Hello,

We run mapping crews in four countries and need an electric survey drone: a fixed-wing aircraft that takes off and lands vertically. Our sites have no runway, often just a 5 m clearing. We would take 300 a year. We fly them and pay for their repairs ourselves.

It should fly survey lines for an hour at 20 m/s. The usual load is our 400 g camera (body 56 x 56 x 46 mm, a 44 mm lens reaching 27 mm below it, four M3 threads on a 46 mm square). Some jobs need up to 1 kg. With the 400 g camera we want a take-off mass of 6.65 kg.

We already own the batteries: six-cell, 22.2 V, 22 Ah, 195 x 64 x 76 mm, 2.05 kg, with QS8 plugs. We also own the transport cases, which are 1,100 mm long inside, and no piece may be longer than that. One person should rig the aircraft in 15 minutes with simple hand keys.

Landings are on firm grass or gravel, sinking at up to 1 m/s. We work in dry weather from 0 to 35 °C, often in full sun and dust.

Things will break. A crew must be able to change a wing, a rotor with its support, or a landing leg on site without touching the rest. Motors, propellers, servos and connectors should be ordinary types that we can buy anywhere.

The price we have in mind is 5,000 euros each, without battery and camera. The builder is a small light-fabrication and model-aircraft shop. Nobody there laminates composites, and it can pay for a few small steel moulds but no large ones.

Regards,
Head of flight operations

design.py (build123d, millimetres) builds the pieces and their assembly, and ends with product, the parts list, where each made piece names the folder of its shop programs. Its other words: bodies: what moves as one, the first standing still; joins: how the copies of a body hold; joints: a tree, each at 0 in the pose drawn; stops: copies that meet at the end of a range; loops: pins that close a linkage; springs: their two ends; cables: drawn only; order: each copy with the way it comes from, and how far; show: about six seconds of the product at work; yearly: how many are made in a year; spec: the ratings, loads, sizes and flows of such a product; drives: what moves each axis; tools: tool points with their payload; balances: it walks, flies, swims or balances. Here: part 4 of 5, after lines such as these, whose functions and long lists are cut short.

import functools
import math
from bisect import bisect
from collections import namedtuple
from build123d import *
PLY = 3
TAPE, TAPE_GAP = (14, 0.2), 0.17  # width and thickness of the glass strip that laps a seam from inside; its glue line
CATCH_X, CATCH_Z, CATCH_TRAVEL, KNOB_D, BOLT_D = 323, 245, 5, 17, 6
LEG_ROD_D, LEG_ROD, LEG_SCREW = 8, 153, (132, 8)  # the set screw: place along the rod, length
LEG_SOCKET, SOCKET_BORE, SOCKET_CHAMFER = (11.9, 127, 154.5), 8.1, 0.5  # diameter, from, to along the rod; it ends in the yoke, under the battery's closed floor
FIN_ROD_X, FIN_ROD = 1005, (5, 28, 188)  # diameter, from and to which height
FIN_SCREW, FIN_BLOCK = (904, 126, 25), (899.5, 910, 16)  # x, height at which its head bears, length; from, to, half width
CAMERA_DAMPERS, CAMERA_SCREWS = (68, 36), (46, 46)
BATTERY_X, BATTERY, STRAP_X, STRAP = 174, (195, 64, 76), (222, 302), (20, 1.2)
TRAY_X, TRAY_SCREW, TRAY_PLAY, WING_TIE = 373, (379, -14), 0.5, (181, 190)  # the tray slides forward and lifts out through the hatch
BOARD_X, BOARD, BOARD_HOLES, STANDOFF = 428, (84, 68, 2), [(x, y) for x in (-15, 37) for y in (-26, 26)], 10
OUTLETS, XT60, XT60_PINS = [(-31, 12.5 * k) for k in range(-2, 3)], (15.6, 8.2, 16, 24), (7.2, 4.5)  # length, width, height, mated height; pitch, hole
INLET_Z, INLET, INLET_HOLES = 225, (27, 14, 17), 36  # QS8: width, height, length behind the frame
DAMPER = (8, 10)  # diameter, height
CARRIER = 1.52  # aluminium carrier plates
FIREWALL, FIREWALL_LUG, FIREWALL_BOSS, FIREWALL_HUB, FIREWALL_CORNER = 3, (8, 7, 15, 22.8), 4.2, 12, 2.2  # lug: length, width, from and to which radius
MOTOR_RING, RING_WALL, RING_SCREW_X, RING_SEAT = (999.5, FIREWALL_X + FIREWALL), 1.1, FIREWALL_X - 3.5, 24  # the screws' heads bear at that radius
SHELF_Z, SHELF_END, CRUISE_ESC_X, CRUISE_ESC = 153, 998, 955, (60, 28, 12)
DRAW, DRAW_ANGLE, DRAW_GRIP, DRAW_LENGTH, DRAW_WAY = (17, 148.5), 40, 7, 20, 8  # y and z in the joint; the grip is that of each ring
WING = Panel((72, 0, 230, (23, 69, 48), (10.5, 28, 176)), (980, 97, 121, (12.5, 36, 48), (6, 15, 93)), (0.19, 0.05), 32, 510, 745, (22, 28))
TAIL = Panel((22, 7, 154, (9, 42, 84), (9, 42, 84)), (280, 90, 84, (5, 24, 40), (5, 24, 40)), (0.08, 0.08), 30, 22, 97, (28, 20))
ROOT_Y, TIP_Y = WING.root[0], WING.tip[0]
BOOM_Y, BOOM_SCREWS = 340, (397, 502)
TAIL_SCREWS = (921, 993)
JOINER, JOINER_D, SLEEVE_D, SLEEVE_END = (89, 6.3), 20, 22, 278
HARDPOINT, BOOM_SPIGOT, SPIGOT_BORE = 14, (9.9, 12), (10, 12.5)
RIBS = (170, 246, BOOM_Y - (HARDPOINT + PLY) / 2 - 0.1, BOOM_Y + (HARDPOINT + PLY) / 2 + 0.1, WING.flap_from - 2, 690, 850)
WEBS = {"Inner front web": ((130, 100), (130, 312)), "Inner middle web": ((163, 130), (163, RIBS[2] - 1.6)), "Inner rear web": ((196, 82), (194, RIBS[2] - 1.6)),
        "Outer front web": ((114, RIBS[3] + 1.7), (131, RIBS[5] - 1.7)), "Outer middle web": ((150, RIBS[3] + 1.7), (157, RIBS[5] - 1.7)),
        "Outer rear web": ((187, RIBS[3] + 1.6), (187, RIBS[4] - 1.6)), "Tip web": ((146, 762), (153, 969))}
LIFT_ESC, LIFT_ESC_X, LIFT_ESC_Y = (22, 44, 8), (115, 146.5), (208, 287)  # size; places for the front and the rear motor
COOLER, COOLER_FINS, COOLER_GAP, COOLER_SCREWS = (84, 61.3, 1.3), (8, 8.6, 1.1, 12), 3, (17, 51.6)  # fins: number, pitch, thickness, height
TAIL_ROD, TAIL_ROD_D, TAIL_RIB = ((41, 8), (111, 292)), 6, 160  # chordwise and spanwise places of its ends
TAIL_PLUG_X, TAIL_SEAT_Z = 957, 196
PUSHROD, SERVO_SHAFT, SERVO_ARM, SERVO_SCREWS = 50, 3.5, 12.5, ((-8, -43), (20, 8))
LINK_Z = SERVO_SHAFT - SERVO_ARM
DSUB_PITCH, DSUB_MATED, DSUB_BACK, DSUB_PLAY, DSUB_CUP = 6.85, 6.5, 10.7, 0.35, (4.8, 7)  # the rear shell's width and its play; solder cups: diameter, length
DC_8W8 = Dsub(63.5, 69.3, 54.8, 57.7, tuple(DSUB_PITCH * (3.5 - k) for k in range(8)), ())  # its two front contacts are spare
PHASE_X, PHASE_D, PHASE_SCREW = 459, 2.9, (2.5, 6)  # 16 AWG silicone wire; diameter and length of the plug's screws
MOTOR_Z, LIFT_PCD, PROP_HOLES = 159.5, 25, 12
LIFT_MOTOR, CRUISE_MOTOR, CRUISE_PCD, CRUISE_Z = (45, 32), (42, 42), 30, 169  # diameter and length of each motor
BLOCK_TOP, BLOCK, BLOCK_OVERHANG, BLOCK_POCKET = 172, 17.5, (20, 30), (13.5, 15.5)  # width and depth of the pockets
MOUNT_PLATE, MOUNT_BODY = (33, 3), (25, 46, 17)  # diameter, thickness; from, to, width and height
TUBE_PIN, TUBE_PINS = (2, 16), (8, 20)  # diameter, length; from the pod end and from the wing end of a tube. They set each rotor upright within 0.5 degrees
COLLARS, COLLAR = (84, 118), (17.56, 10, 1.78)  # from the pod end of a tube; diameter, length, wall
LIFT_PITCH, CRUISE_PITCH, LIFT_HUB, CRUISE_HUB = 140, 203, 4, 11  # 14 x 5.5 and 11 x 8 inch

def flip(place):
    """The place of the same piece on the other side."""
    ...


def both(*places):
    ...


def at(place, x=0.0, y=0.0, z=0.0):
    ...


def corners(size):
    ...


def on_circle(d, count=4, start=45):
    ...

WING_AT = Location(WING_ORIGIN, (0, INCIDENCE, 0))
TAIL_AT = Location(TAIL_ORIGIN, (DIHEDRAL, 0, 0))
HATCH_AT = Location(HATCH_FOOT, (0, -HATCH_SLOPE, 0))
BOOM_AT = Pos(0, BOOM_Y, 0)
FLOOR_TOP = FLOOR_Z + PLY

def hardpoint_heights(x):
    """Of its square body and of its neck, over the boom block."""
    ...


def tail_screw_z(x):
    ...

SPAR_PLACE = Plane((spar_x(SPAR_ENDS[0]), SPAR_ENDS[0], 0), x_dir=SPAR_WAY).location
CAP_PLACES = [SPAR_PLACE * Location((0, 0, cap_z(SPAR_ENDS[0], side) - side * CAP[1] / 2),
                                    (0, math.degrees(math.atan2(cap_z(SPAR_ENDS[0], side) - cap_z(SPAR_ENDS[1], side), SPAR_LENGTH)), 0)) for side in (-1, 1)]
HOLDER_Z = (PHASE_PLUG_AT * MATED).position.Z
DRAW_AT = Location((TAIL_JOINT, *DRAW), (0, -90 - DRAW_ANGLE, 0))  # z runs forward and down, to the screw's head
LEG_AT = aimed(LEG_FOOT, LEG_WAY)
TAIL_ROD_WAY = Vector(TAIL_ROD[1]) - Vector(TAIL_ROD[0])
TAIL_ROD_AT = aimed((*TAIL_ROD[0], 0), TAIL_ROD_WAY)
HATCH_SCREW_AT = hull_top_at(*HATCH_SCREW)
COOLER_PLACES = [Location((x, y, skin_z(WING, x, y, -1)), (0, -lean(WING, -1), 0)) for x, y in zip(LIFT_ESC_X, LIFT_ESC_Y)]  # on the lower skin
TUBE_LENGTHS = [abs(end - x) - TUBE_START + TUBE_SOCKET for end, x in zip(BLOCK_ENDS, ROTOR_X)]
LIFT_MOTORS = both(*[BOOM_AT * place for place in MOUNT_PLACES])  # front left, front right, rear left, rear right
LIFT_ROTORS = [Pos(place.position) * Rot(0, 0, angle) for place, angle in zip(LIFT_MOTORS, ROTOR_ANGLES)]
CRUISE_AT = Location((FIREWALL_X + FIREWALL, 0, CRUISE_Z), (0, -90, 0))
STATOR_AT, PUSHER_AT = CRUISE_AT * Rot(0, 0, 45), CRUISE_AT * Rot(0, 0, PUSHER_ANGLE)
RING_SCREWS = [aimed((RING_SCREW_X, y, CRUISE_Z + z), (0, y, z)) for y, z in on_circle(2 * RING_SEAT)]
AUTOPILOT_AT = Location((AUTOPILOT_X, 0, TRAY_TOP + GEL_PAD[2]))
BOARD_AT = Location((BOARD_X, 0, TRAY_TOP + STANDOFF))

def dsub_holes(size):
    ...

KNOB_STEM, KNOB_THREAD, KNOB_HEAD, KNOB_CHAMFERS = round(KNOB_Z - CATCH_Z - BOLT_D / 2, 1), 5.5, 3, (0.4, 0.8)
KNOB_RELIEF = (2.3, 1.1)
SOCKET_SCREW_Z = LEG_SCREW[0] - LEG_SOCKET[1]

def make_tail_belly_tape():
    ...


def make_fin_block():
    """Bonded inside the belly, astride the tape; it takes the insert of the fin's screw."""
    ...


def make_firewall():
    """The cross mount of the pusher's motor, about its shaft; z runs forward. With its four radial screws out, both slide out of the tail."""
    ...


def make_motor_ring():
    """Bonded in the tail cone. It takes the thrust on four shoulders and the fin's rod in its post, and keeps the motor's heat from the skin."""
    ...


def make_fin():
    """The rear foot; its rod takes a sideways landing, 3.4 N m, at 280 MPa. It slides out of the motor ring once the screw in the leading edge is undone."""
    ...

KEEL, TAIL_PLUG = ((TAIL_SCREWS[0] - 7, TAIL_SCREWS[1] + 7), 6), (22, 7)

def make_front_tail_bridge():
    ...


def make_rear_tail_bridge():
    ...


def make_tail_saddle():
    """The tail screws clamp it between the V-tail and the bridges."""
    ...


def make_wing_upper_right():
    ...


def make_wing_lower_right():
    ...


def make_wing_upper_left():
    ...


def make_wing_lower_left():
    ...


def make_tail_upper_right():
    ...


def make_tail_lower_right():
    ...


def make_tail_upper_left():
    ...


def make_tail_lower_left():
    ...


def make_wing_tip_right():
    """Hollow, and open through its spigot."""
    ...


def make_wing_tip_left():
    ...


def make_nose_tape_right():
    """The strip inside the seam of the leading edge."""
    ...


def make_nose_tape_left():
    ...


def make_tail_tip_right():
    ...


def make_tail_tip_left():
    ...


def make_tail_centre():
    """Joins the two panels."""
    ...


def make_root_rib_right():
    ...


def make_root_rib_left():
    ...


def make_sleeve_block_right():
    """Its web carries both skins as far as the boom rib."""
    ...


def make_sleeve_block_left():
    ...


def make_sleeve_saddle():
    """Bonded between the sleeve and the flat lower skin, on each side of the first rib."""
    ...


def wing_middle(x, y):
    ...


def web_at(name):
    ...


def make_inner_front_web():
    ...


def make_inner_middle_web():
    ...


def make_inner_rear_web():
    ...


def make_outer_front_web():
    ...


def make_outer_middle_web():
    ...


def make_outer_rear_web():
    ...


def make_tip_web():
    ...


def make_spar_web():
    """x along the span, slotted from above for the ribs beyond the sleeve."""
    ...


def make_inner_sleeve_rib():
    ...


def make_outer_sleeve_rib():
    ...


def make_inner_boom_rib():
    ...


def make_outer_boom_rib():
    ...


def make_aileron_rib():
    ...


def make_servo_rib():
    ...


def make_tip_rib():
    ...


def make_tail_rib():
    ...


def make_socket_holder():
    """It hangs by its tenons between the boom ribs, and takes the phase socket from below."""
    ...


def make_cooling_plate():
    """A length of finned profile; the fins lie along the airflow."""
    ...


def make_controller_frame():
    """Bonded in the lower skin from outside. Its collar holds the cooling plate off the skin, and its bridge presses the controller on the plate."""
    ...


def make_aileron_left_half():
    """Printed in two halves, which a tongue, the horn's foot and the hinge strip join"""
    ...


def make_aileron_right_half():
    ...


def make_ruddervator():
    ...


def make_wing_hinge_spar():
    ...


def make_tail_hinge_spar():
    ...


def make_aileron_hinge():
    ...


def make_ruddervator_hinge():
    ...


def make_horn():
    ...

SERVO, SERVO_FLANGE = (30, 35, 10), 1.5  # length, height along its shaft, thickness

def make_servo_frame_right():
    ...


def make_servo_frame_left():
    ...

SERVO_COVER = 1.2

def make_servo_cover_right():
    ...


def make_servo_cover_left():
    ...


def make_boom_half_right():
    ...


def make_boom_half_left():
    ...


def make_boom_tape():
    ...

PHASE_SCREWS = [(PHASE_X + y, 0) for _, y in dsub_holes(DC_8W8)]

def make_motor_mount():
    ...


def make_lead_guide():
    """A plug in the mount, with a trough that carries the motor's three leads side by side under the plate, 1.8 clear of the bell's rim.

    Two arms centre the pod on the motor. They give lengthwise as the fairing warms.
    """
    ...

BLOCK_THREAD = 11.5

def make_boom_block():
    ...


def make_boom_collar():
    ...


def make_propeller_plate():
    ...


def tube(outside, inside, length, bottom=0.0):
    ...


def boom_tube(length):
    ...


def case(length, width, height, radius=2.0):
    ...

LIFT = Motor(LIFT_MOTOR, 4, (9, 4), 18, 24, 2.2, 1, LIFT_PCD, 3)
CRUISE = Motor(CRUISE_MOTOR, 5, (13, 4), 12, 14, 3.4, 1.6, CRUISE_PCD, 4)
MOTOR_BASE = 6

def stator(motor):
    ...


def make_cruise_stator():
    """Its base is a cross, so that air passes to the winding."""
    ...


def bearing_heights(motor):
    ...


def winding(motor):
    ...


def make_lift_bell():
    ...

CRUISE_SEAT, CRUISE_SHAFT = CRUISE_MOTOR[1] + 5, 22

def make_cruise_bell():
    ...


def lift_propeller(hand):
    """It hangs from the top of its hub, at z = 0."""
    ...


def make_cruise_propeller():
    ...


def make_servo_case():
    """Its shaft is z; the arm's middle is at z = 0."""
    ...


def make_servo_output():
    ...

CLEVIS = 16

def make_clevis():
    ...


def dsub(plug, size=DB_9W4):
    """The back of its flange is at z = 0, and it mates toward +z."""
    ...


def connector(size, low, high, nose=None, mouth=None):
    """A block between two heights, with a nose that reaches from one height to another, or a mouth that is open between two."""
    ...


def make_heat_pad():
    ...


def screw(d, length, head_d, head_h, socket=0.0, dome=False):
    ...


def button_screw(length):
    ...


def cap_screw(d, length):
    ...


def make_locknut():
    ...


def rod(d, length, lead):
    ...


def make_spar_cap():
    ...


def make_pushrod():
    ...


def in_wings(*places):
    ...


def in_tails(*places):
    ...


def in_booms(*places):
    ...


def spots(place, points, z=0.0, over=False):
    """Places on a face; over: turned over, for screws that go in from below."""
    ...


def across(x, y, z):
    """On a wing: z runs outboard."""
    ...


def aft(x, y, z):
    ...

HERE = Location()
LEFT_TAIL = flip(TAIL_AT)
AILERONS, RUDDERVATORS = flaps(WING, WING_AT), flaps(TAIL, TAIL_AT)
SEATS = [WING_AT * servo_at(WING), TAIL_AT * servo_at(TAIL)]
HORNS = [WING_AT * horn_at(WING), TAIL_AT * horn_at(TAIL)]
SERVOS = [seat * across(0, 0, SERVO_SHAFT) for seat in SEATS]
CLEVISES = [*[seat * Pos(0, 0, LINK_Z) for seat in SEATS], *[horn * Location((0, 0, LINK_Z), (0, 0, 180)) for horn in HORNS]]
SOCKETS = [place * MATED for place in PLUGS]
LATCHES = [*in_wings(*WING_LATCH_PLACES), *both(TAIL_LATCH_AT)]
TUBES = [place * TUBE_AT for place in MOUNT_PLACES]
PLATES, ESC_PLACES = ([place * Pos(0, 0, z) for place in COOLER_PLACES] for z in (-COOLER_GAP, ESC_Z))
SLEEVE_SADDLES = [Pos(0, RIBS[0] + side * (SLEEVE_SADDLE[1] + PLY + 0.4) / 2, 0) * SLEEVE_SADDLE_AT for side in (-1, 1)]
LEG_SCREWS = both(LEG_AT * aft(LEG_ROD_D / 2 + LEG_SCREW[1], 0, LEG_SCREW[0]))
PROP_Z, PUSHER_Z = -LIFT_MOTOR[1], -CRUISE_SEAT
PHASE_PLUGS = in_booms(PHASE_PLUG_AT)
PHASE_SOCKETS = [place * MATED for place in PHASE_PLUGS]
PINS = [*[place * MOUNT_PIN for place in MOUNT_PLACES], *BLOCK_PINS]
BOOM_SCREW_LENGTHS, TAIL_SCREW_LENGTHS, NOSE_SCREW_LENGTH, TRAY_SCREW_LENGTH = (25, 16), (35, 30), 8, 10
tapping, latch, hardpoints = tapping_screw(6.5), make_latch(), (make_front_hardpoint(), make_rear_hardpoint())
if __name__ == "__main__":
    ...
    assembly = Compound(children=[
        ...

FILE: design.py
        HERE * make_tail_belly_tape(),  # Tail belly tape-1
        HERE * make_motor_ring(),  # Motor ring-1
        CRUISE_AT * make_firewall(),  # Firewall-1
        *[place * button_screw(8) for place in RING_SCREWS],  # Firewall screw
        HERE * make_fin(),  # Fin-1
        HERE * make_fin_block(),  # Fin block-1
        Location((FIN_SCREW[0], 0, FIN_SCREW[1]), (180, 0, 0)) * cap_screw(4, FIN_SCREW[2]),  # Fin screw-1
        Pos(FIN_ROD_X, 0, FIN_ROD[1]) * rod(FIN_ROD[0], FIN_ROD[2] - FIN_ROD[1], 0.4),  # Fin rod-1
        HERE * make_front_tail_bridge(),  # Front tail bridge-1
        HERE * make_rear_tail_bridge(),  # Rear tail bridge-1
        HERE * make_tail_saddle(),  # Tail saddle-1
        Pos(CRUISE_ESC_X, 0, SHELF_Z + PLY) * case(*CRUISE_ESC),  # Cruise controller-1
        STATOR_AT * make_cruise_stator(),  # Cruise stator-1
        STATOR_AT * winding(CRUISE),  # Cruise winding-1
        *[CRUISE_AT * Pos(0, 0, z) * tube(CRUISE.bearing[0], CRUISE.shaft, CRUISE.bearing[1]) for z in bearing_heights(CRUISE)],  # Cruise bearing
        PUSHER_AT * make_cruise_bell(),  # Cruise bell-1
        *[place * cap_screw(4, 8) for place in spots(STATOR_AT, on_circle(CRUISE_PCD), FIREWALL)],  # Cruise motor screw
        PUSHER_AT * Pos(0, 0, PUSHER_Z) * make_cruise_propeller(),  # Pusher propeller-1
        PUSHER_AT * Pos(0, 0, PUSHER_Z - CRUISE_HUB - 1.6) * tube(12, 6.4, 1.6),  # Pusher washer-1
        PUSHER_AT * Location((0, 0, PUSHER_Z - CRUISE_HUB - 1.6), (180, 0, 0)) * make_locknut(),  # Pusher nut-1
        Pos(TAIL_PLUG_X, 0, TAIL_SEAT_Z) * connector(TAIL_PLUG, -12, 0, mouth=(19.1, 4.1, (-6.2, 0))),  # Tail socket-1
        Pos(TAIL_PLUG_X, 0, TAIL_SEAT_Z) * connector(TAIL_PLUG, 0, 7, nose=(19, 4, (-6, 0))),  # Tail plug-1
        HERE * make_tail_centre(),  # Tail centre-1
        Pos(TAIL_SCREWS[0], 0, tail_screw_z(TAIL_SCREWS[0])) * cap_screw(4, TAIL_SCREW_LENGTHS[0]),  # Front tail screw-1
        Pos(TAIL_SCREWS[1], 0, tail_screw_z(TAIL_SCREWS[1])) * cap_screw(4, TAIL_SCREW_LENGTHS[1]),  # Rear tail screw-1
        LEFT_TAIL * make_tail_upper_left(),  # Tail upper left-1
        LEFT_TAIL * make_tail_lower_left(),  # Tail lower left-1
        LEFT_TAIL * make_tail_tip_left(),  # Tail tip left-1
        TAIL_AT * make_tail_upper_right(),  # Tail upper right-1
        TAIL_AT * make_tail_lower_right(),  # Tail lower right-1
        TAIL_AT * make_tail_tip_right(),  # Tail tip right-1
        *[place * rod(TAIL_ROD_D, int(TAIL_ROD_WAY.length), 0.3) for place in in_tails(TAIL_ROD_AT)],  # Tail rod
        *[place * make_tail_rib() for place in in_tails(Pos(0, TAIL_RIB, 0))],  # Tail rib
        *[place * make_tail_hinge_spar() for place in RUDDERVATORS],  # Tail hinge spar
        *[place * make_ruddervator_hinge() for place in RUDDERVATORS],  # Ruddervator hinge
        *[place * make_ruddervator() for place in RUDDERVATORS],  # Ruddervator
        WING_AT * make_wing_upper_left(),  # Wing upper left-1
        WING_AT * make_wing_lower_left(),  # Wing lower left-1
        WING_AT * make_wing_tip_left(),  # Wing tip left-1
        WING_AT * make_nose_tape_left(),  # Nose tape left-1
        WING_AT * make_sleeve_block_left(),  # Sleeve block left-1
        WING_AT * make_root_rib_left(),  # Root rib left-1
        WING_AT * make_wing_upper_right(),  # Wing upper right-1
        WING_AT * make_wing_lower_right(),  # Wing lower right-1
        WING_AT * make_wing_tip_right(),  # Wing tip right-1
        WING_AT * make_nose_tape_right(),  # Nose tape right-1
        WING_AT * make_sleeve_block_right(),  # Sleeve block right-1
        WING_AT * make_root_rib_right(),  # Root rib right-1
        *[place * make_spar_web() for place in in_wings(SPAR_PLACE)],  # Spar web
        *[place * make_spar_cap() for place in in_wings(*CAP_PLACES)],  # Spar cap
        *[place * tube(SLEEVE_D, JOINER_D + 0.1, SLEEVE_END - ROOT_Y, 2.7) for place in in_wings(across(JOINER[0], ROOT_Y + 0.1, JOINER[1]))],  # Wing sleeve
        *[place * make_sleeve_saddle() for place in in_wings(*SLEEVE_SADDLES)],  # Sleeve saddle
        *[place * make_inner_sleeve_rib() for place in in_wings(Pos(0, RIBS[0], 0))],  # Inner sleeve rib
        *[place * make_outer_sleeve_rib() for place in in_wings(Pos(0, RIBS[1], 0))],  # Outer sleeve rib
        *[place * make_inner_boom_rib() for place in in_wings(Pos(0, RIBS[2], 0))],  # Inner boom rib
        *[place * make_outer_boom_rib() for place in in_wings(Pos(0, RIBS[3], 0))],  # Outer boom rib
        *[place * make_aileron_rib() for place in in_wings(Pos(0, RIBS[4], 0))],  # Aileron rib
        *[place * make_servo_rib() for place in in_wings(Pos(0, RIBS[5], 0))],  # Servo rib
        *[place * make_tip_rib() for place in in_wings(Pos(0, RIBS[6], 0))],  # Tip rib
        *[place * make_inner_front_web() for place in in_wings(web_at("Inner front web"))],  # Inner front web
        *[place * make_inner_middle_web() for place in in_wings(web_at("Inner middle web"))],  # Inner middle web
        *[place * make_inner_rear_web() for place in in_wings(web_at("Inner rear web"))],  # Inner rear web
        *[place * make_outer_front_web() for place in in_wings(web_at("Outer front web"))],  # Outer front web
        *[place * make_outer_middle_web() for place in in_wings(web_at("Outer middle web"))],  # Outer middle web
        *[place * make_outer_rear_web() for place in in_wings(web_at("Outer rear web"))],  # Outer rear web
        *[place * make_tip_web() for place in in_wings(web_at("Tip web"))],  # Tip web
        *[place * hardpoints[0] for place in in_booms(Pos(BOOM_SCREWS[0], 0, BLOCK_TOP))],  # Front hardpoint
        *[place * hardpoints[1] for place in in_booms(Pos(BOOM_SCREWS[1], 0, BLOCK_TOP))],  # Rear hardpoint
        *[place * make_controller_frame() for place in in_wings(*COOLER_PLACES)],  # Controller frame
        *[place * make_cooling_plate() for place in in_wings(*PLATES)],  # Cooling plate
        *[place * tapping for plate in PLATES for place in in_wings(*spots(plate, corners(COOLER_SCREWS), -COOLER[2], over=True))],  # Cooling plate screw
        *[place * make_heat_pad() for place in in_wings(*PLATES)],  # Heat pad
        *[place * case(*LIFT_ESC) for place in in_wings(*ESC_PLACES)],  # Lift controller
        *[place * make_socket_holder() for place in in_booms(Pos(PHASE_X, 0, HOLDER_Z))],  # Socket holder
        *[place * dsub(plug=False, size=DC_8W8) for place in PHASE_SOCKETS],  # Phase socket
        *[place * tapping for socket in PHASE_SOCKETS for place in spots(socket, dsub_holes(DC_8W8), 1)],  # Phase socket screw
        *[place * make_wing_hinge_spar() for place in AILERONS],  # Wing hinge spar
        *[place * make_aileron_hinge() for place in AILERONS],  # Aileron hinge
        *[place * make_aileron_left_half() for place in AILERONS],  # Aileron left half
        *[place * make_aileron_right_half() for place in AILERONS],  # Aileron right half
        *[flip(place) * make_servo_frame_left() for place in SEATS],  # Servo frame left
        *[place * make_servo_frame_right() for place in SEATS],  # Servo frame right
        *[flip(place) * make_servo_cover_left() for place in SEATS],  # Servo cover left
        *[place * make_servo_cover_right() for place in SEATS],  # Servo cover right
        *[place * tapping for point in SERVO_SCREWS for seat in SEATS
          for place in both(*spots(seat, [point], -SERVO_FLANGE - SERVO_COVER, over=True))],  # Servo cover screw
        *[place * make_servo_case() for place in both(*SERVOS)],  # Servo case
        *[place * make_servo_output() for place in both(*[servo * Rot(0, 0, 90) for servo in SERVOS])],  # Servo output
        *[place * make_horn() for place in both(*HORNS)],  # Horn
        *[place * make_clevis() for place in both(*CLEVISES)],  # Clevis
        *[place * rod(2, 6, 0.2) for place in both(*[clevis * across(0, -3, 0) for clevis in CLEVISES])],  # Clevis pin
        *[place * make_pushrod() for place in both(*[seat * aft(PUSHROD - 10, 0, LINK_Z) for seat in SEATS])],  # Pushrod
        *[place * make_boom_half_left() for place in both(BOOM_AT)],  # Boom half left
        *[place * make_boom_half_right() for place in both(BOOM_AT)],  # Boom half right
        *[place * make_boom_tape() for place in both(BOOM_AT)],  # Boom tape
        *[place * make_boom_block() for place in both(BOOM_AT)],  # Boom block
        *[place * boom_tube(TUBE_LENGTHS[0]) for place in in_booms(TUBES[0])],  # Front boom tube
        *[place * boom_tube(TUBE_LENGTHS[1]) for place in in_booms(TUBES[1])],  # Rear boom tube
        *[place * make_boom_collar() for place in in_booms(*[place * Pos(0, 0, z) for z in COLLARS for place in TUBES])],  # Boom collar
        *[place * Pos(0, 0, -TUBE_PIN[1] / 2) * rod(*TUBE_PIN, 0.2) for place in in_booms(*PINS)],  # Tube pin
        *[place * dsub(plug=True, size=DC_8W8) for place in PHASE_PLUGS],  # Phase plug
        *[place * screw(*PHASE_SCREW, 4.7, 1.4, 1.5, dome=True) for plug in PHASE_PLUGS for place in spots(plug, dsub_holes(DC_8W8), 1)],  # Phase plug screw
        *[place * cap_screw(5, BOOM_SCREW_LENGTHS[0]) for place in in_booms(Pos(BOOM_SCREWS[0], 0, BLOCK_TOP + hardpoint_heights(BOOM_SCREWS[0])[1]))],  # Front boom screw
        *[place * cap_screw(5, BOOM_SCREW_LENGTHS[1]) for place in in_booms(Pos(BOOM_SCREWS[1], 0, BLOCK_TOP + hardpoint_heights(BOOM_SCREWS[1])[1]))],  # Rear boom screw
        *[place * make_motor_mount() for place in LIFT_MOTORS],  # Motor mount
        *[place * make_lead_guide() for place in LIFT_MOTORS],  # Lead guide
        *[place * stator(LIFT) for place in LIFT_MOTORS],  # Lift stator
        *[place * winding(LIFT) for place in LIFT_MOTORS],  # Lift winding
        *[place * Pos(0, 0, z) * tube(LIFT.bearing[0], LIFT.shaft, LIFT.bearing[1]) for z in bearing_heights(LIFT) for place in LIFT_MOTORS],  # Lift bearing
        *[place * make_lift_bell() for place in LIFT_ROTORS],  # Lift bell
        *[place * Pos(x, y, MOUNT_PLATE[1]) * button_screw(8) for x, y in on_circle(LIFT_PCD) for place in LIFT_MOTORS],  # Lift motor screw
        *[place * Pos(0, 0, PROP_Z) * lift_propeller(-1) for place in LIFT_ROTORS[::3]],  # Clockwise propeller
        *[place * Pos(0, 0, PROP_Z) * lift_propeller(1) for place in LIFT_ROTORS[1:3]],  # Anticlockwise propeller
        *[place * Pos(0, 0, PROP_Z - LIFT_HUB) * make_propeller_plate() for place in LIFT_ROTORS],  # Propeller plate
        *[place * Location((x, 0, PROP_Z - LIFT_HUB - CARRIER), (180, 0, 0)) * button_screw(10)
          for x in (-PROP_HOLES / 2, PROP_HOLES / 2) for place in LIFT_ROTORS],  # Propeller screw
    ])


# ================================================================ product
WHITE, NYLON, DARK, BLACK, ANODISED = "#f2f4f5 paint", "#f2f4f5 plastic", "#33363a plastic", "#1c1d1f plastic", "#232426 anodised"
CARBON = {"finish": BLACK, "material": "carbon fibre"}


def made(material, finish, *names):
    return {name: {"folder": name.lower().replace(" ", "_"), "material": material, "finish": finish} for name in names}


def handed(*names):
    return [f"{name} {side}" for name in names for side in ("left", "right")]


def bought(what, grams, finish=DARK, **more):
    return {"bought": what, "grams": grams, "finish": finish, **more}


def thread(d, start, end, male=False):
    return {"male": male, "d": d, "pitch": {2: 0.4, 2.5: 0.45, 3: 0.5, 4: 0.7, 5: 0.8, 6: 1}[d], "from": list(start), "to": list(end)}


def tapped(d, points, top, bottom):
    return [thread(d, (x, y, top), (x, y, bottom)) for x, y in points]


def thumb(length):
    return bought(f"knurled thumb screw M4x{length}, head 8", 2.4, "blackened steel", material="steel", threads=[thread(4, (0, 0, 0), (0, 0, -length), True)])


LIFT_NAME = "brushless outrunner motor 4014, 480 rpm/V, 22.2 V 35 A"
CRUISE_NAME = "brushless outrunner motor 3520, 520 rpm/V, 22.2 V 50 A"
SERVO_NAME = "wing servo 30 x 10 x 35, 6 V, 0.7 N m"
PIECES = {
    **made("ASA", WHITE, *handed("Fuselage", "Tail boom", "Boom half", "Wing upper", "Wing lower", "Tail upper", "Tail lower"), "Hatch"),
    **made("ASA", NYLON, *handed("Root rib"), "Boom collar", "Sleeve saddle"),
    **made("PA12", WHITE, *handed("Wing stub", "Wing tip", "Tail tip", "Leg", "Servo cover"), "Nose cone", "Fin", "Tail saddle", "Tail centre", "GNSS seat",
           "Aileron left half", "Aileron right half", "Ruddervator"),
    **made("PA12", NYLON, *handed("Servo frame", "Sleeve block"), "Front hoop", "Rear hoop", "Catch body", "Nose ring", "Gear block", "Front joint ring",
           "Rear joint ring", "Front tail bridge", "Rear tail bridge", "Horn", "Motor ring", "Lead guide", "Socket holder", "Fin block"),
    **made("PA6-GF30", NYLON, "Controller frame"),
    **made("foam", "white foam", *WEBS),
    **made("PA6", "#62676b plastic", "Latch"),
    **made("plywood", "plywood", "Floor", "Camera frame", "Hatch frame", "Main frame", "Rear frame", "Camera deck", "Avionics tray", "Tail frame", "Shelf",
           "Gear frame", "Hatch rail", "Spar web", "Inner sleeve rib", "Outer sleeve rib", "Inner boom rib", "Outer boom rib", "Aileron rib", "Servo rib", "Tip rib", "Tail rib"),
    **made("spruce", "spruce", "Wing hinge spar", "Tail hinge spar"),
    **made("aluminium 5052-H32", "aluminium", "Camera carrier", "Autopilot carrier", "Propeller plate"),
    **made("aluminium 6063-T6", ANODISED, "Cooling plate"),
    **made("aluminium 7075-T6", ANODISED, "Leg socket"),
    **made("aluminium 6061-T6", ANODISED, "Front hardpoint", "Rear hardpoint", "Boom block", "Motor mount", "Catch bolt", "Catch knob", "Firewall", "Gear yoke"),
    **made("aluminium 6061-T6", "aluminium", "Pitot tip"),
    **made("stainless steel 304", "stainless steel", "Pitot", "Catch spring"),
    **made("fabric", "#d8c860 fabric", "Aileron hinge", "Ruddervator hinge"),
    **made("FR4", "green plastic", "Power board"),
    "Lift stator": bought(LIFT_NAME, 52, "blackened steel", threads=tapped(3, on_circle(LIFT_PCD), 0, -MOTOR_BASE)),
    "Lift winding": bought(LIFT_NAME, 36, "copper"),
    "Lift bearing": bought(LIFT_NAME, 1, "steel"),
    "Lift bell": bought(LIFT_NAME, 55, ANODISED, threads=tapped(3, [(-PROP_HOLES / 2, 0), (PROP_HOLES / 2, 0)], PROP_Z, PROP_Z + 6)),
    "Cruise stator": bought(CRUISE_NAME, 72, "blackened steel", threads=tapped(4, on_circle(CRUISE_PCD), 0, -MOTOR_BASE)),
    "Cruise winding": bought(CRUISE_NAME, 44, "copper"),
    "Cruise bearing": bought(CRUISE_NAME, 2, "steel"),
    "Cruise bell": bought(CRUISE_NAME, 70, ANODISED, threads=[thread(6, (0, 0, PUSHER_Z - 8), (0, 0, PUSHER_Z - CRUISE_SHAFT), True)]),
    "Clockwise propeller": bought("carbon propeller 14 x 5.5 inch, clockwise", 19, **CARBON),
    "Anticlockwise propeller": bought("carbon propeller 14 x 5.5 inch, anticlockwise", 19, **CARBON),
    "Pusher propeller": bought("carbon propeller 11 x 8 inch", 19, **CARBON),
    "Lift controller": bought("brushless speed controller 22.2 V 50 A", 22),
    "Cruise controller": bought("brushless speed controller 22.2 V 80 A", 48),
    "Heat pad": bought("self-adhesive acrylic gap pad 22 x 44 x 1, 3 W/m K", 2, "grey rubber", material="rubber"),
    "Pitot sleeve": bought("silicone tube 4 x 1.6, 12 long", 0.2, "clear", material="silicone"),
    "Servo case": bought(SERVO_NAME, 22, BLACK),
    "Servo output": bought(SERVO_NAME, 2, NYLON),
    "Clevis": bought("nylon clevis M2", 0.4, NYLON, material="PA6", threads=[thread(2, (CLEVIS, 0, 0), (8.5, 0, 0))]),
    "Battery": bought("lithium battery 6S 22.2 V 22 Ah with 200 A fuse, protection, thermistor and balance lead", 2050, "#2a3550 plastic"),
    "Battery strap": bought("hook-and-loop strap 20 x 350", 5, "black fabric", material="fabric"),
    "Battery inlet": bought("QS8 panel connector, 110 A, 200 A for 1 min", 18, BLACK,
                            threads=[thread(3, (0, y, 0), (5, y, 0)) for y in (-INLET_HOLES / 2, INLET_HOLES / 2)]),
    "Battery plug": bought("QS8-S anti-spark connector, 110 A, 200 A for 1 min", 18, BLACK),
    "Board outlet": bought("XT60 board connector, 30 A, 60 A for 1 min", 3.5, "yellow plastic"),
    "Harness plug": bought("XT60 cable connector, 30 A, 60 A for 1 min", 3.5, "yellow plastic"),
    "Servo regulator": bought("switching regulator 22.2 V to 6 V, 10 A, 15 A peak", 15),
    "Plug": bought("D-sub 9W4 plug, 40 A a power contact", 11, "zinc steel"),
    "Socket": bought("D-sub 9W4 socket, 40 A a power contact", 11, "zinc steel"),
    "Phase plug": bought("D-sub 8W8 plug, 40 A a power contact", 17, "zinc steel"),
    "Phase socket": bought("D-sub 8W8 socket, 40 A a power contact", 17, "zinc steel"),
    "Tail plug": bought("MPX six-pole plug", 2, "green plastic"),
    "Tail socket": bought("MPX six-pole socket", 2, "green plastic"),
    "Autopilot": bought("autopilot module with gyroscopes, accelerometers and barometer, 5 V 2.5 W", 42),
    "GNSS receiver": bought("GNSS receiver with compass and safety switch, 5 V 0.5 W", 22),
    "Receiver": bought("control receiver 2.4 GHz, 5 V 0.5 W", 6),
    "Telemetry radio": bought("telemetry radio 900 MHz, 5 V 2 W", 16),
    "Antenna": bought("low-profile antenna 900 MHz", 4),
    "Airspeed sensor": bought("differential pressure sensor, 5 V 0.02 W", 4),
    "Camera": bought("mapping camera 24 MP with 25 mm lens, 5 V 5 W", 400, threads=tapped(3, corners(CAMERA_SCREWS), 0, 5)),
    "Damper": bought("rubber buffer 8 x 10, M3 both ends", 1.2, "black rubber", threads=[*tapped(3, [(0, 0)], 0, 4), *tapped(3, [(0, 0)], DAMPER[1], DAMPER[1] - 4)]),
    "Gel pad": bought("self-adhesive polyurethane gel pad 12 x 12 x 10, 0.6 N/mm", 1.4, "#3f9f5f rubber", material="rubber"),
    "Standoff": bought("hexagon spacer M3 x 10, aluminium", 0.5, "aluminium", material="aluminium", threads=tapped(3, [(0, 0)], 0, STANDOFF)),
    "Foot": bought("rubber ball end for 8 mm rod", 1, "#d9d5c8 rubber", material="rubber"),
    "Joiner": bought("carbon tube 20 x 17", 74, **CARBON),
    "Fuselage sleeve": bought("carbon sleeve tube 22 x 20.1", 14, **CARBON),
    "Wing sleeve": bought("carbon sleeve tube 22 x 20.1, one end closed", 21, **CARBON),
    "Rear joiner": bought("carbon rod 8", 19, **CARBON),
    "Tail pin": bought("carbon rod 8", 5, **CARBON),
    "Leg rod": bought("pultruded glass-fibre rod 8", 16, NYLON, material="glass fibre"),
    "Fin rod": bought("carbon rod 5", 5, **CARBON),
    "Tail rod": bought("carbon rod 6", 13, **CARBON),
    "Spar cap": bought("carbon strip 8 x 1", 11, **CARBON),
    "Front boom tube": bought("carbon tube 14 x 12, ground and cross-drilled", 19, **CARBON),
    "Rear boom tube": bought("carbon tube 14 x 12, ground and cross-drilled", 14, **CARBON),
    **{name: bought(f"glass laminate strip {TAPE[1]} thick, cut from the roll", grams, NYLON, material="glass fibre", flexible=True) for name, grams in (
        ("Back tape", 1.5), ("Belly tape", 2.6), ("Tail back tape", 0.8), ("Tail belly tape", 1.3), ("Boom tape", 1.3), ("Nose tape left", 5), ("Nose tape right", 5))},
    **{f"{end} {what} screw": {"bought": f"ISO4762 M{d}x{length}", "finish": "blackened steel"}
       for what, d, lengths in (("boom", 5, BOOM_SCREW_LENGTHS), ("tail", 4, TAIL_SCREW_LENGTHS)) for end, length in zip(("Front", "Rear"), lengths)},
    "Nose screw": thumb(NOSE_SCREW_LENGTH),
    "Tray screw": thumb(TRAY_SCREW_LENGTH),
    "Tray nut": {"bought": "ISO4032 M4"},
    "Tube pin": {"bought": f"ISO2338 {TUBE_PIN[0]}x{TUBE_PIN[1]}"},
    "Standoff screw": {"bought": "ISO10642 M3x8"},
    "Draw screw": {"bought": f"ISO4762 M4x{DRAW_LENGTH}", "finish": "blackened steel"},
    "Draw nut": {"bought": "ISO4032 M4"},
    "Fin screw": {"bought": f"ISO4762 M4x{FIN_SCREW[2]}", "finish": "blackened steel"},
    "Leg screw": {"bought": f"ISO4026 M3x{LEG_SCREW[1]}", "finish": "stainless steel"},
    "Phase plug screw": {"bought": f"ISO7380 M{PHASE_SCREW[0]}x{PHASE_SCREW[1]}", "finish": "blackened steel"},
    **{name: {"bought": "TAPPING 2.2x6.5", "finish": "blackened steel"}
       for name in ("Hatch screw", "Plug screw", "Socket screw", "Servo cover screw", "Cooling plate screw", "Phase socket screw")},
    **{name: {"bought": f"ISO7380 M3x{length}", "finish": "blackened steel"} for name, length in (
        ("Camera screw", 5), ("Carrier screw", 5), ("Damper screw", 6), ("Board screw", 6), ("Inlet screw", 8),
        ("Lift motor screw", 8), ("Propeller screw", 10))},
    "Firewall screw": {"bought": "ISO7380 M3x8", "finish": "zinc steel"},
    "Cruise motor screw": {"bought": "ISO4762 M4x8"},
    "Pusher washer": {"bought": "ISO7089 M6"},
    "Pusher nut": {"bought": "ISO7040 M6"},
    "Insert": {"bought": "INSERT M4x6"},
    "Clevis pin": bought("clevis pin 2 x 6, knurled at one end", 0.15, "steel", material="steel"),
    "Pushrod": {"bought": f"ROD M2x{PUSHROD - 20}"},
}
PIECES["Boom block"]["threads"] = tapped(5, [(x, 0) for x in BOOM_SCREWS], BLOCK_TOP + BOOM_SPIGOT[1], BLOCK_TOP + BOOM_SPIGOT[1] - BLOCK_THREAD)
PIECES["Boom block"]["threads"] += tapped(PHASE_SCREW[0], PHASE_SCREWS, BLOCK_TOP, BLOCK_TOP - 5.5)
PIECES["Leg socket"]["threads"] = [thread(3, (LEG_SOCKET[0] / 2, 0, SOCKET_SCREW_Z), (SOCKET_BORE / 2, 0, SOCKET_SCREW_Z))]
PIECES["Firewall"]["threads"] = [thread(3, *([round(v, 3) for v in at(CRUISE_AT.inverse() * place, z=r - RING_SEAT)] for r in FIREWALL_LUG[:1:-1])) for place in RING_SCREWS]
PIECES["Catch bolt"]["threads"] = [thread(3, (-BOLT_D / 2, 0, 0), (BOLT_D / 2, 0, 0))]
PIECES["Catch knob"]["threads"] = [thread(3, (0, 0, -KNOB_STEM - KNOB_RELIEF[1]), (0, 0, -KNOB_STEM - KNOB_THREAD), True)]


def copies(name, *numbers):
    return [f"{name}-{n}" for n in numbers]


def first(name, count):
    return copies(name, *range(1, count + 1))


def xyz(vector):
    return [round(v, 3) for v in vector]


def way(place, x=0, y=0, z=0):
    return xyz(at(place, x, y, z) - place.position)


def glued(*pairs):
    return [[a, b, "glue"] for a, others in pairs for b in ([others] if isinstance(others, str) else others)]


def put(names, source=None, travel=0, **more):
    step = {"put": [names] if isinstance(names, str) else list(names), **more}
    return {**step, "from": list(source), "travel": travel} if source else step


def one_by_one(names, source, travel):
    return [put(name, source, travel) for name in names]


def group(name, *steps):
    return {"group": name, "steps": list(steps)}


FRONT, BACK, LEFT, RIGHT, ABOVE, BELOW = (-1, 0, 0), (1, 0, 0), (0, -1, 0), (0, 1, 0), (0, 0, 1), (0, 0, -1)
SIDES = [(1, "left", LEFT), (2, "right", RIGHT)]
ROTORS = ["front left rotor", "front right rotor", "rear left rotor", "rear right rotor"]
LIFT_PROPELLERS = ["Clockwise propeller-1", "Anticlockwise propeller-1", "Anticlockwise propeller-2", "Clockwise propeller-2"]
SURFACES = ["left aileron", "right aileron", "left ruddervator", "right ruddervator"]
FLAPS = [[f"Aileron left half-{n}", f"Aileron right half-{n}"] for n in (1, 2)] + [[name] for name in first("Ruddervator", 2)]
STRIPS = first("Aileron hinge", 2) + first("Ruddervator hinge", 2)
SERVO_FRAMES, SERVO_COVERS = ([f"{name} {side}-{n}" for n in (1, 2) for side in ("left", "right")] for name in ("Servo frame", "Servo cover"))
RIB_NAMES = ["Inner sleeve rib", "Outer sleeve rib", "Inner boom rib", "Outer boom rib", "Aileron rib", "Servo rib", "Tip rib"]
SHELLS, TAIL_SHELLS = ([f"{name}-1" for name in handed(shell)] for shell in ("Fuselage", "Tail boom"))

BODIES = {"airframe": [], "catch": ["Catch bolt-1", "Catch knob-1"],
          "pusher": ["Cruise bell-1", "Pusher propeller-1", "Pusher washer-1", "Pusher nut-1"]}
JOINTS = [{"name": "pusher", "type": "hinge", "on": "airframe", "moves": "pusher", "at": xyz(CRUISE_AT.position), "axis": FRONT},
          {"name": "catch", "type": "slide", "on": "airframe", "moves": "catch", "at": [CATCH_X, 0, CATCH_Z], "axis": BACK, "range": [0, CATCH_TRAVEL]}]
DRIVES = [{"joint": "pusher", "by": ["Cruise stator-1", "Cruise bell-1"], "rated": 0.45, "peak": 0.9, "speed": 54000}]
LOOPS = []
for n, (name, place, propeller) in enumerate(zip(ROTORS, LIFT_MOTORS, LIFT_PROPELLERS), 1):
    BODIES[name] = [f"Lift bell-{n}", propeller, f"Propeller plate-{n}", *copies("Propeller screw", n, n + 4)]
    JOINTS.append({"name": name, "type": "hinge", "on": "airframe", "moves": name, "at": xyz(place.position), "axis": ABOVE})
    DRIVES.append({"joint": name, "by": [f"Lift stator-{n}", f"Lift bell-{n}"], "rated": 0.35, "peak": 0.63, "speed": 52200})

# A servo's arm has no range of its own and follows its rod; its drive is rated at the surface, 1.2 to 1.4 times slower
for n, (name, hinge, servo) in enumerate(zip(SURFACES, AILERONS + RUDDERVATORS, both(*SERVOS)), 1):
    up, down = (WING if n < 3 else TAIL).throws
    arm_pin, horn_pin = both(*CLEVISES)[n - 1::4]
    axis = way(arm_pin, y=1)
    BODIES.update({name: [*FLAPS[n - 1], f"Horn-{n}"], f"{name} servo": [f"Servo output-{n}"],
                   f"{name} rod": [f"Pushrod-{n}", *copies("Clevis", n, n + 4), *copies("Clevis pin", n, n + 4)]})
    JOINTS += [{"name": name, "type": "hinge", "on": "airframe", "moves": name, "at": xyz(hinge.position), "axis": way(hinge, y=1), "range": [-up, down],
                "flexes": STRIPS[n - 1]},
               {"name": f"{name} servo", "type": "hinge", "on": "airframe", "moves": f"{name} servo", "at": xyz(servo.position), "axis": axis},
               {"name": f"{name} rod", "type": "hinge", "on": f"{name} servo", "moves": f"{name} rod", "at": xyz(arm_pin.position), "axis": axis}]
    LOOPS.append({"between": [f"{name} rod", name], "at": xyz(horn_pin.position), "axis": axis})
    DRIVES.append({"joint": name, "by": [f"Servo case-{n}", f"Servo output-{n}"], "rated": 0.3, "peak": 0.8, "speed": 280})

JOINS = [
    *glued((SHELLS[0], SHELLS[1]), (TAIL_SHELLS[0], TAIL_SHELLS[1]), ("Hatch-1", ["Front hoop-1", "Rear hoop-1"]), ("Pitot-1", ["Nose cone-1", "Pitot tip-1"]),
           *[(f"{name}-1", SHELLS) for name in ("Nose ring", "Camera frame", "Gear frame", "Hatch frame", "Main frame", "Rear frame", "Camera deck",
                                                 "Gear block", "Gear yoke", "Front joint ring", "GNSS seat", "Antenna", "Back tape", "Belly tape")],
           *[(f"{name}-1", TAIL_SHELLS) for name in ("Rear joint ring", "Tail frame", "Shelf", "Motor ring", "Fin block", "Front tail bridge", "Rear tail bridge",
                                                      "Tail back tape", "Tail belly tape")],
           ("Fin rod-1", "Fin-1"),
           ("Floor-1", ["Camera frame-1", "Hatch frame-1", "Main frame-1", "Rear frame-1", "Gear block-1", "Gear yoke-1", "Tray nut-1"]),
           ("Gear frame-1", ["Floor-1", "Gear yoke-1", *first("Hatch rail", 2)]), *zip(first("Hatch rail", 2), SHELLS),
           ("Gear block-1", "Gear yoke-1"), ("Camera deck-1", "Camera frame-1"), ("Catch body-1", "Hatch frame-1"),
           ("Rear joint ring-1", [*first("Tail pin", 2), *first("Draw nut", 2), *copies("Latch", 5, 6)]),
           ("Shelf-1", "Tail frame-1"), ("Tail saddle-1", "Tail socket-1"), ("Tail centre-1", "Tail plug-1")),
    # These stand on double-sided tape, which peels off for a change
    *glued(("Avionics tray-1", ["Receiver-1", "Telemetry radio-1", "Servo regulator-1", *first("Gel pad", 4)]),
           ("Autopilot carrier-1", ["Autopilot-1", *first("Gel pad", 4)]), ("Camera deck-1", "Airspeed sensor-1"),
           ("GNSS seat-1", "GNSS receiver-1"), ("Shelf-1", "Cruise controller-1")),
    # A heat pad sticks to its plate and to its controller
    *glued(*[(f"Heat pad-{n}", [f"Cooling plate-{n}", f"Lift controller-{n}"]) for n in range(1, 5)]),
    # Thread lock of medium strength, which a key undoes
    *glued(("Catch bolt-1", "Catch knob-1"), ("Cruise stator-1", first("Cruise motor screw", 4)), ("Firewall-1", first("Firewall screw", 4)),
           *[pair for n in range(1, 5) for pair in ((f"Lift stator-{n}", copies("Lift motor screw", *range(n, 17, 4))),
                                                    (f"Lift bell-{n}", copies("Propeller screw", n, n + 4)), (f"Pushrod-{n}", copies("Clevis", n, n + 4)))]),
    # The knurled inserts are melted in
    ["Insert-1", "Nose cone-1", "press"], ["Insert-2", "Front tail bridge-1", "press"], ["Insert-3", "Rear tail bridge-1", "press"],
    ["Insert-4", "Fin block-1", "press"],
    *[[latch, "Front joint ring-1", "snap"] for latch in copies("Latch", 5, 6)],
    # The straps close by hook and loop
    *[[strap, "Battery-1", "tie"] for strap in first("Battery strap", 2)], *[[strap, "Floor-1", "tie"] for strap in first("Battery strap", 2)],
    # The plugs' sprung contacts grip, and a hand pulls them
    ["Battery plug-1", "Battery inlet-1", "press"], *[[f"Harness plug-{n}", f"Board outlet-{n}", "press"] for n in range(1, 6)],
    ["Pitot sleeve-1", "Airspeed sensor-1", "press"],
    *[[outlet, "Power board-1", "solder"] for outlet in first("Board outlet", 5)],
    *[[f"Tube pin-{n}", f"Motor mount-{n}", "press"] for n in range(1, 5)], *[[f"Tube pin-{n}", f"Boom block-{2 - n % 2}", "press"] for n in range(5, 9)],
    *[[f"Clevis pin-{n}", f"Clevis-{n}", "press"] for n in range(1, 9)],
]
for n, side, _ in SIDES:
    wing, tail = ([f"{name} {skin} {side}-1" for skin in ("lower", "upper")] for name in ("Wing", "Tail"))
    blocks = [f"Root rib {side}-1", f"Sleeve block {side}-1"]
    halves, ribs, tubes = [f"{name}-{n}" for name in handed("Boom half")], [f"{name}-{n}" for name in RIB_NAMES], [f"{end} boom tube-{n}" for end in ("Front", "Rear")]
    JOINS += [[latch, f"Wing stub {side}-1", "snap"] for latch in copies("Latch", n, n + 2)]
    JOINS += glued(
        (f"Wing stub {side}-1", [SHELLS[n - 1], "Fuselage sleeve-1"]), (f"Leg socket-{n}", "Gear yoke-1"),
        (f"Leg rod-{n}", [f"Leg {side}-1", f"Foot-{n}"]),
        (wing[0], [wing[1], f"Spar cap-{n}", *copies("Controller frame", n, n + 2), SERVO_FRAMES[n - 1], f"Wing hinge spar-{n}"]),
        (wing[1], [f"Spar cap-{n + 2}", STRIPS[n - 1]]),
        *[(name, wing) for name in (*ribs, *blocks, f"Wing tip {side}-1", f"Nose tape {side}-1", *[f"{name}-{n}" for name in WEBS])],
        (f"Spar web-{n}", [*copies("Spar cap", n, n + 2), *blocks, ribs[0], *ribs[2:]]), (f"Wing sleeve-{n}", [*blocks, ribs[0]]), (blocks[1], ribs[1]),
        (f"Root rib {side}-1", copies("Latch", n, n + 2)), *[(f"{end} hardpoint-{n}", ribs[2:4]) for end in ("Front", "Rear")],
        (f"Socket holder-{n}", ribs[2:4]), *[(saddle, [wing[0], f"Wing sleeve-{n}"]) for saddle in copies("Sleeve saddle", n, n + 2)], FLAPS[n - 1],
        (STRIPS[n - 1], [f"Wing hinge spar-{n}", *FLAPS[n - 1]]), (STRIPS[n + 1], [f"Tail hinge spar-{n}", *FLAPS[n + 1], tail[1]]),
        (tail[0], [tail[1], SERVO_FRAMES[n + 1], f"Tail hinge spar-{n}"]),
        *[(name, [*tail, f"Tail rod-{n}"]) for name in ("Tail centre-1", f"Tail rib-{n}", f"Tail tip {side}-1")],
        *[(f"Horn-{k}", FLAPS[k - 1]) for k in (n, n + 2)],
        (halves[0], halves[1]), (f"Boom tape-{n}", halves), (f"Boom block-{n}", tubes),
        *[(tube_name, [f"Motor mount-{k}", *copies("Boom collar", k, k + 4)]) for tube_name, k in zip(tubes, (n, n + 2))],
        *[(f"Lead guide-{k}", [f"Motor mount-{k}", *halves]) for k in (n, n + 2)],
        *[(collar, halves) for collar in copies("Boom collar", *range(n, 9, 2))])


def surface_steps(n):
    """Hangs control surface n and fits its servo and linkage."""
    hinge, seat = (AILERONS + RUDDERVATORS)[n - 1], both(*SEATS)[n - 1]
    under, along = way(seat, z=-1), way(seat, x=1)
    flap = [put(FLAPS[n - 1], way(hinge, x=1), 12)]
    if n < 3:
        flap = [group(SURFACES[n - 1], put(FLAPS[n - 1][0]), put(FLAPS[n - 1][1], way(hinge, y=1), 20)), put(f"@{SURFACES[n - 1]}", way(hinge, x=1), 12)]
    return [*flap, put(f"Horn-{n}", under, 10), put(SERVO_FRAMES[n - 1], under, 15),
            put([f"Servo case-{n}", f"Servo output-{n}"], under, 15),
            group(f"pushrod {n}", put(f"Pushrod-{n}"), put(f"Clevis-{n}", way(seat, x=-1), 10), put(f"Clevis-{n + 4}", along, 10)),
            put(f"@pushrod {n}", under, 10), put(copies("Clevis pin", n, n + 4), way(seat, y=1), 8),
            put(SERVO_COVERS[n - 1], under, 18), put(copies("Servo cover screw", n, n + 4), under, 10)]


def wing_steps(n, side, out):
    top, inboard = way(WING_AT, z=1), [-v for v in out]
    ribs = [f"{name}-{n}" for name in RIB_NAMES]
    return group(
        f"{side} wing",
        group(f"{side} boom box", put(ribs[2]), put([f"Front hardpoint-{n}", f"Rear hardpoint-{n}"], out, 6), put(f"Socket holder-{n}", out, 6),
              put(ribs[3], out, 6)),
        group(f"{side} frame", put(f"Spar cap-{n}"), put(f"Spar web-{n}", top, 40), put(f"@{side} boom box", top, 40), put([ribs[0], *ribs[4:]], top, 40),
              *one_by_one([f"Root rib {side}-1", f"Sleeve block {side}-1", ribs[1]], top, 40), put(f"Wing sleeve-{n}", inboard, 220),
              put(copies("Sleeve saddle", n, n + 2), BELOW, 10), put(f"Spar cap-{n + 2}", top, 20), put([f"{name}-{n}" for name in WEBS], top, 30),
              put(f"Nose tape {side}-1", way(WING_AT, x=-1), 20)),
        put(f"Wing lower {side}-1"), put(f"@{side} frame", ABOVE, 40),
        *[put(f"Latch-{k}", way(LATCHES[k - 1], z=1), 15) for k in (n, n + 2)],
        *one_by_one([f"Wing tip {side}-1", f"Wing hinge spar-{n}", STRIPS[n - 1], f"Wing upper {side}-1"], top, 40),
        put(f"Plug-{n}", inboard, 20), put(copies("Plug screw", 2 * n - 1, 2 * n), inboard, 20), *surface_steps(n),
        put(f"Phase socket-{n}", BELOW, 20), put(copies("Phase socket screw", 2 * n - 1, 2 * n), BELOW, 20), put(copies("Controller frame", n, n + 2), BELOW, 15),
        *[step for k in (n, n + 2) for step in (
            group(f"controller {k}", put(f"Cooling plate-{k}"), *one_by_one([f"Heat pad-{k}", f"Lift controller-{k}"], ABOVE, 10)), put(f"@controller {k}", BELOW, 15))],
        put(copies("Cooling plate screw", *range(n, 17, 2)), BELOW, 20))


def tail_steps(n, side):
    panel, spar = both(TAIL_AT)[n - 1], in_tails(TAIL_ROD_AT)[n - 1]
    return [put(f"Tail rod-{n}", way(spar, z=1), 40), put(f"Tail rib-{n}", way(spar, z=1), 150), put(f"Tail tip {side}-1", way(spar, z=1), 30),
            put(f"Tail lower {side}-1", way(panel, z=-1), 20),
            *one_by_one([f"Tail hinge spar-{n}", STRIPS[n + 1], f"Tail upper {side}-1"], way(panel, z=1), 20), *surface_steps(n + 2)]


def boom_steps(n, side):
    """The motors' leads are drawn through guides, tubes and block, and soldered to the plug before it is screwed down."""
    steps = [put(f"Boom block-{n}")]
    for k, end in ((n, "Front"), (n + 2, "Rear")):
        outward = way(in_booms(*TUBES)[k - 1], z=-1)
        steps += [put(f"{end} boom tube-{n}", outward, 40), put(f"Boom collar-{k + 4}", outward, 125), put(f"Boom collar-{k}", outward, 80),
                  group(f"mount {k}", put(f"Motor mount-{k}"), put(f"Lead guide-{k}", way(LIFT_MOTORS[k - 1], x=-1), 8)), put(f"@mount {k}", outward, 25),
                  put(copies("Tube pin", k, k + 4), RIGHT, 20)]
    steps += [group(f"{side} fairing", put(f"Boom half left-{n}"), put(f"Boom tape-{n}", ABOVE, 3)), put(f"@{side} fairing", LEFT, 35), put(f"Boom half right-{n}", RIGHT, 35)]
    for k in (n, n + 2):
        steps += [put([f"Lift stator-{k}", f"Lift winding-{k}", *copies("Lift bearing", k, k + 4), f"Lift bell-{k}"], BELOW, 40),
                  put(copies("Lift motor screw", *range(k, 17, 4)), ABOVE, 20),
                  *one_by_one([LIFT_PROPELLERS[k - 1], f"Propeller plate-{k}"], BELOW, 15), put(copies("Propeller screw", k, k + 4), BELOW, 15)]
    return group(f"{side} boom", *steps, put(f"Phase plug-{n}", ABOVE, 15), put(copies("Phase plug screw", 2 * n - 1, 2 * n), ABOVE, 15))


BATTERY_TILT, HATCH_TILT, TRAY_PULL = 25, 13, TRAY_X - BATTERY_X
ORDER = [
    group("camera", put("Camera-1"), put("Camera carrier-1", BELOW, 30), put(first("Camera screw", 4), BELOW, 8)),
    group("camera bay", put("Camera deck-1"), put("Airspeed sensor-1", ABOVE, 10), put("Pitot sleeve-1", FRONT, 6), put(first("Damper", 4), ABOVE, 5),
          put(first("Damper screw", 4), BELOW, 8), put("@camera", ABOVE, 30), put(first("Carrier screw", 4), ABOVE, 8)),
    group("board", put("Power board-1"), put(first("Board outlet", 5), ABOVE, 8)),
    group("avionics", put("Avionics tray-1"), put([*first("Gel pad", 4), *first("Standoff", 4), "Servo regulator-1"], ABOVE, 5), put("Autopilot carrier-1", ABOVE, 10),
          put(first("Standoff screw", 4), BELOW, 10), put("@board", ABOVE, 10), put(first("Board screw", 4), ABOVE, 8),
          put(["Autopilot-1", "Receiver-1", "Telemetry radio-1"], ABOVE, 10)),
    group("catch", put("Hatch frame-1"), put("Catch body-1", FRONT, 10), put("Catch spring-1", FRONT, 45), put("Catch bolt-1", FRONT, 30)),
    group("gear", put("Gear block-1"), put("Gear yoke-1", BACK, 8)),
    *[group(f"{side} leg", put(f"Leg rod-{n}"), *one_by_one([f"Leg {side}-1", f"Foot-{n}"], way(both(LEG_AT)[n - 1], z=-1), 155)) for n, side, _ in SIDES],
    group("skeleton", put("Floor-1"), put("@catch", BACK, 180), put("Main frame-1", BACK, 100), put("Rear frame-1", BACK, 10), put("Tray nut-1", BELOW, 5),
          put("Camera frame-1", FRONT, 10), put("@camera bay", FRONT, 10), put("@gear", BELOW, 10), put("Gear frame-1", BELOW, 80),
          put("Hatch rail-1", LEFT, 15), put("Hatch rail-2", RIGHT, 15)),
    group("nose", put("Nose cone-1"), put("Insert-1", BACK, 8), put("Pitot-1", BELOW, 20), put("Pitot tip-1", FRONT, 8)),
    group("hatch", put("Hatch-1"), put(["Front hoop-1", "Rear hoop-1"], way(HATCH_AT, z=-1), 70),
          *[put(f"Hatch screw-{n}", way(place, z=1), 8) for n, place in enumerate(both(HATCH_SCREW_AT), 1)]),
    group("cruise drive", put("Firewall-1"), put(["Cruise stator-1", "Cruise winding-1", *first("Cruise bearing", 2), "Cruise bell-1"], BACK, 10),
          put(first("Cruise motor screw", 4), FRONT, 10)),
    group("tail shelf", put("Shelf-1"), put("Tail frame-1", FRONT, 10), put("Cruise controller-1", ABOVE, 10)),
    group("tail ring", put("Rear joint ring-1"), put(first("Draw nut", 2), way(DRAW_AT, z=-1), 8), put(first("Tail pin", 2), FRONT, 40),
          *[put(f"Latch-{n}", way(LATCHES[n - 1], z=1), 12) for n in (5, 6)],
          put("Plug-3", FRONT, 15), put(copies("Plug screw", 5, 6), FRONT, 15)),
    *[group(f"{end} bridge", put(f"{end} tail bridge-1"), put(f"Insert-{n}", ABOVE, 8)) for n, end in ((2, "Front"), (3, "Rear"))],
    group("saddle", put("Tail saddle-1"), put("Tail socket-1", ABOVE, 25)),
    group("fin block", put("Fin block-1"), put("Insert-4", BELOW, 8)),
    group("fin", put("Fin-1"), put("Fin rod-1", ABOVE, 125)),
    group("tail boom", put("Tail boom right-1"), put(["Tail back tape-1", "Tail belly tape-1"], LEFT, 20),
          put(["@tail ring", "@tail shelf", "Motor ring-1", "@Front bridge", "@Rear bridge", "@fin block"], LEFT, 80), put("Tail boom left-1", LEFT, 45),
          put("@fin", BELOW, 50), put("Fin screw-1", BELOW, 40), put("@cruise drive", BACK, 60), *[put(f"Firewall screw-{n}", way(place, z=1), 12) for n, place in enumerate(RING_SCREWS, 1)],
          *one_by_one(["Pusher propeller-1", "Pusher washer-1", "Pusher nut-1"], BACK, 30)),
    group("V-tail", put("Tail centre-1"), put("Tail plug-1", BELOW, 12), *tail_steps(1, "left"), *tail_steps(2, "right")),
    *[wing_steps(*side) for side in SIDES], *[boom_steps(n, side) for n, side, _ in SIDES],
    put(SHELLS[1]), put(["Back tape-1", "Belly tape-1"], LEFT, 20), put(["@skeleton", "Nose ring-1", "Front joint ring-1"], LEFT, 130), put(SHELLS[0], LEFT, 70),
    put("Catch knob-1", ABOVE, 15), put("Fuselage sleeve-1", RIGHT, 150),
    *[step for n, side, out in SIDES for step in (
        put(f"Wing stub {side}-1", out, 30), put(f"Socket-{n}", out, 25), put(copies("Socket screw", 2 * n - 1, 2 * n), out, 20),
        *one_by_one([f"Leg socket-{n}", f"@{side} leg"], way(both(LEG_AT)[n - 1], z=-1), 45), put(f"Leg screw-{n}", way(LEG_SCREWS[n - 1], z=1), 15))],
    put("Socket-3", BACK, 25), put(copies("Socket screw", 5, 6), BACK, 20), put(["GNSS seat-1", "Antenna-1"], ABOVE, 10), put("GNSS receiver-1", ABOVE, 10),
    put("@nose", FRONT, 15), put("Nose screw-1", path=[[22, 0, 0], [22, 0, 90]]),
    put("@avionics", path=[[-TRAY_PULL, 0, 0], [0, 0, 75], [-40, 0, 0], [0, 0, 90]]),
    put("Tray screw-1", path=[[0, 0, 50], [-110, 0, 0], [0, 0, 110]]),
    *[put(plug, path=[[0, 0, 20], [-130, 0, 0], [0, 0, 110]]) for plug in first("Harness plug", 5)],
    put("Battery inlet-1", path=[[0, 0, -22], [-110, 0, 0], [0, 0, 70]]), put(first("Inlet screw", 2), FRONT, 10),
    put("@tail boom", BACK, 45), put(first("Draw screw", 2), way(DRAW_AT, z=1), 55),
    *one_by_one(["@saddle", "@V-tail"], ABOVE, 20), put(["Front tail screw-1", "Rear tail screw-1"], ABOVE, 40),
    put(["Joiner-1", "Rear joiner-1"], RIGHT, 360),
    *[step for n, side, out in SIDES for step in (put(f"@{side} wing", out, 215), put(f"@{side} boom", BELOW, 30),
                                                  put([f"Front boom screw-{n}", f"Rear boom screw-{n}"], ABOVE, 30))],
    put("Battery-1", (-math.cos(math.radians(BATTERY_TILT)), 0, math.sin(math.radians(BATTERY_TILT))), 320,
        turn={"at": [BATTERY_X + BATTERY[0], 0, FLOOR_TOP], "axis": RIGHT, "angle": BATTERY_TILT}),
    put(first("Battery strap", 2), in_place="wound"), put("Battery plug-1", FRONT, 15),
    put("@hatch", turn={"at": [62.5, 0, 204], "axis": LEFT, "angle": HATCH_TILT}, path=[[12, 0, 5], [12, 0, 80]],
        aside={name: [CATCH_TRAVEL, 0, 0] for name in BODIES["catch"]}),
]


def lead(d, finish, *points):
    return {"d": d, "finish": finish, "through": [["airframe", xyz(point), xyz(Vector(heading).normalized())] for point, heading in points]}


def twins(d, finish, *points):
    """A lead on the right and its mirror image on the left."""
    return [lead(d, finish, *[[(x, y * side, z) for x, y, z in point] for point in points]) for side in (-1, 1)]


def poles(d, *points):
    """Plus on the right, minus on the left."""
    return [{**cable, "finish": finish} for cable, finish in zip(twins(d, MINUS, *points), (MINUS, PLUS))]


def twisted(d, *points):
    """Plus and minus about one line. A point: place, heading, how far each lies from the line, and how far they have turned from plus on the right."""
    def strand(side):
        for point, heading, apart, turn in points:
            yield Vector(point) + (Vector(RIGHT) * math.cos(a := math.radians(turn)) + Vector(heading).cross(Vector(RIGHT)).normalized() * math.sin(a)) * apart * side, heading

    return [lead(d, finish, *strand(side)) for side, finish in ((1, PLUS), (-1, MINUS))]


def on(place, x=0, y=0, z=0, heading=RIGHT):
    return at(place, x, y, z), way(place, *heading)


def in_rib(x, y, lift=0.0):
    return on(WING_AT, x, y, wing_middle(x, y) + lift)


PLUS, MINUS, SIGNAL = "red rubber", "black rubber", "grey rubber"
BOARD_TOP, PIN_ENDS = BOARD_AT.position.Z + BOARD[2], -DSUB_CUP[1]
PILOT = AUTOPILOT_AT * Pos(0, 0, CARRIER)
ROOT_SOCKET, TAIL_SOCKET, ROOT_PINS = SOCKETS[1], SOCKETS[2], ROOT_Y + 0.1 - PIN_ENDS
ESCS, ESC_END, ESC_PADS = [WING_AT * place for place in ESC_PLACES], LIFT_ESC[1] / 2, LIFT_ESC[2] - 1.5

OUTLET_X, PLUG_TOP, HARNESS_Z, FORK_X = BOARD_X + OUTLETS[0][0], BOARD_TOP + XT60[3], 173, 655
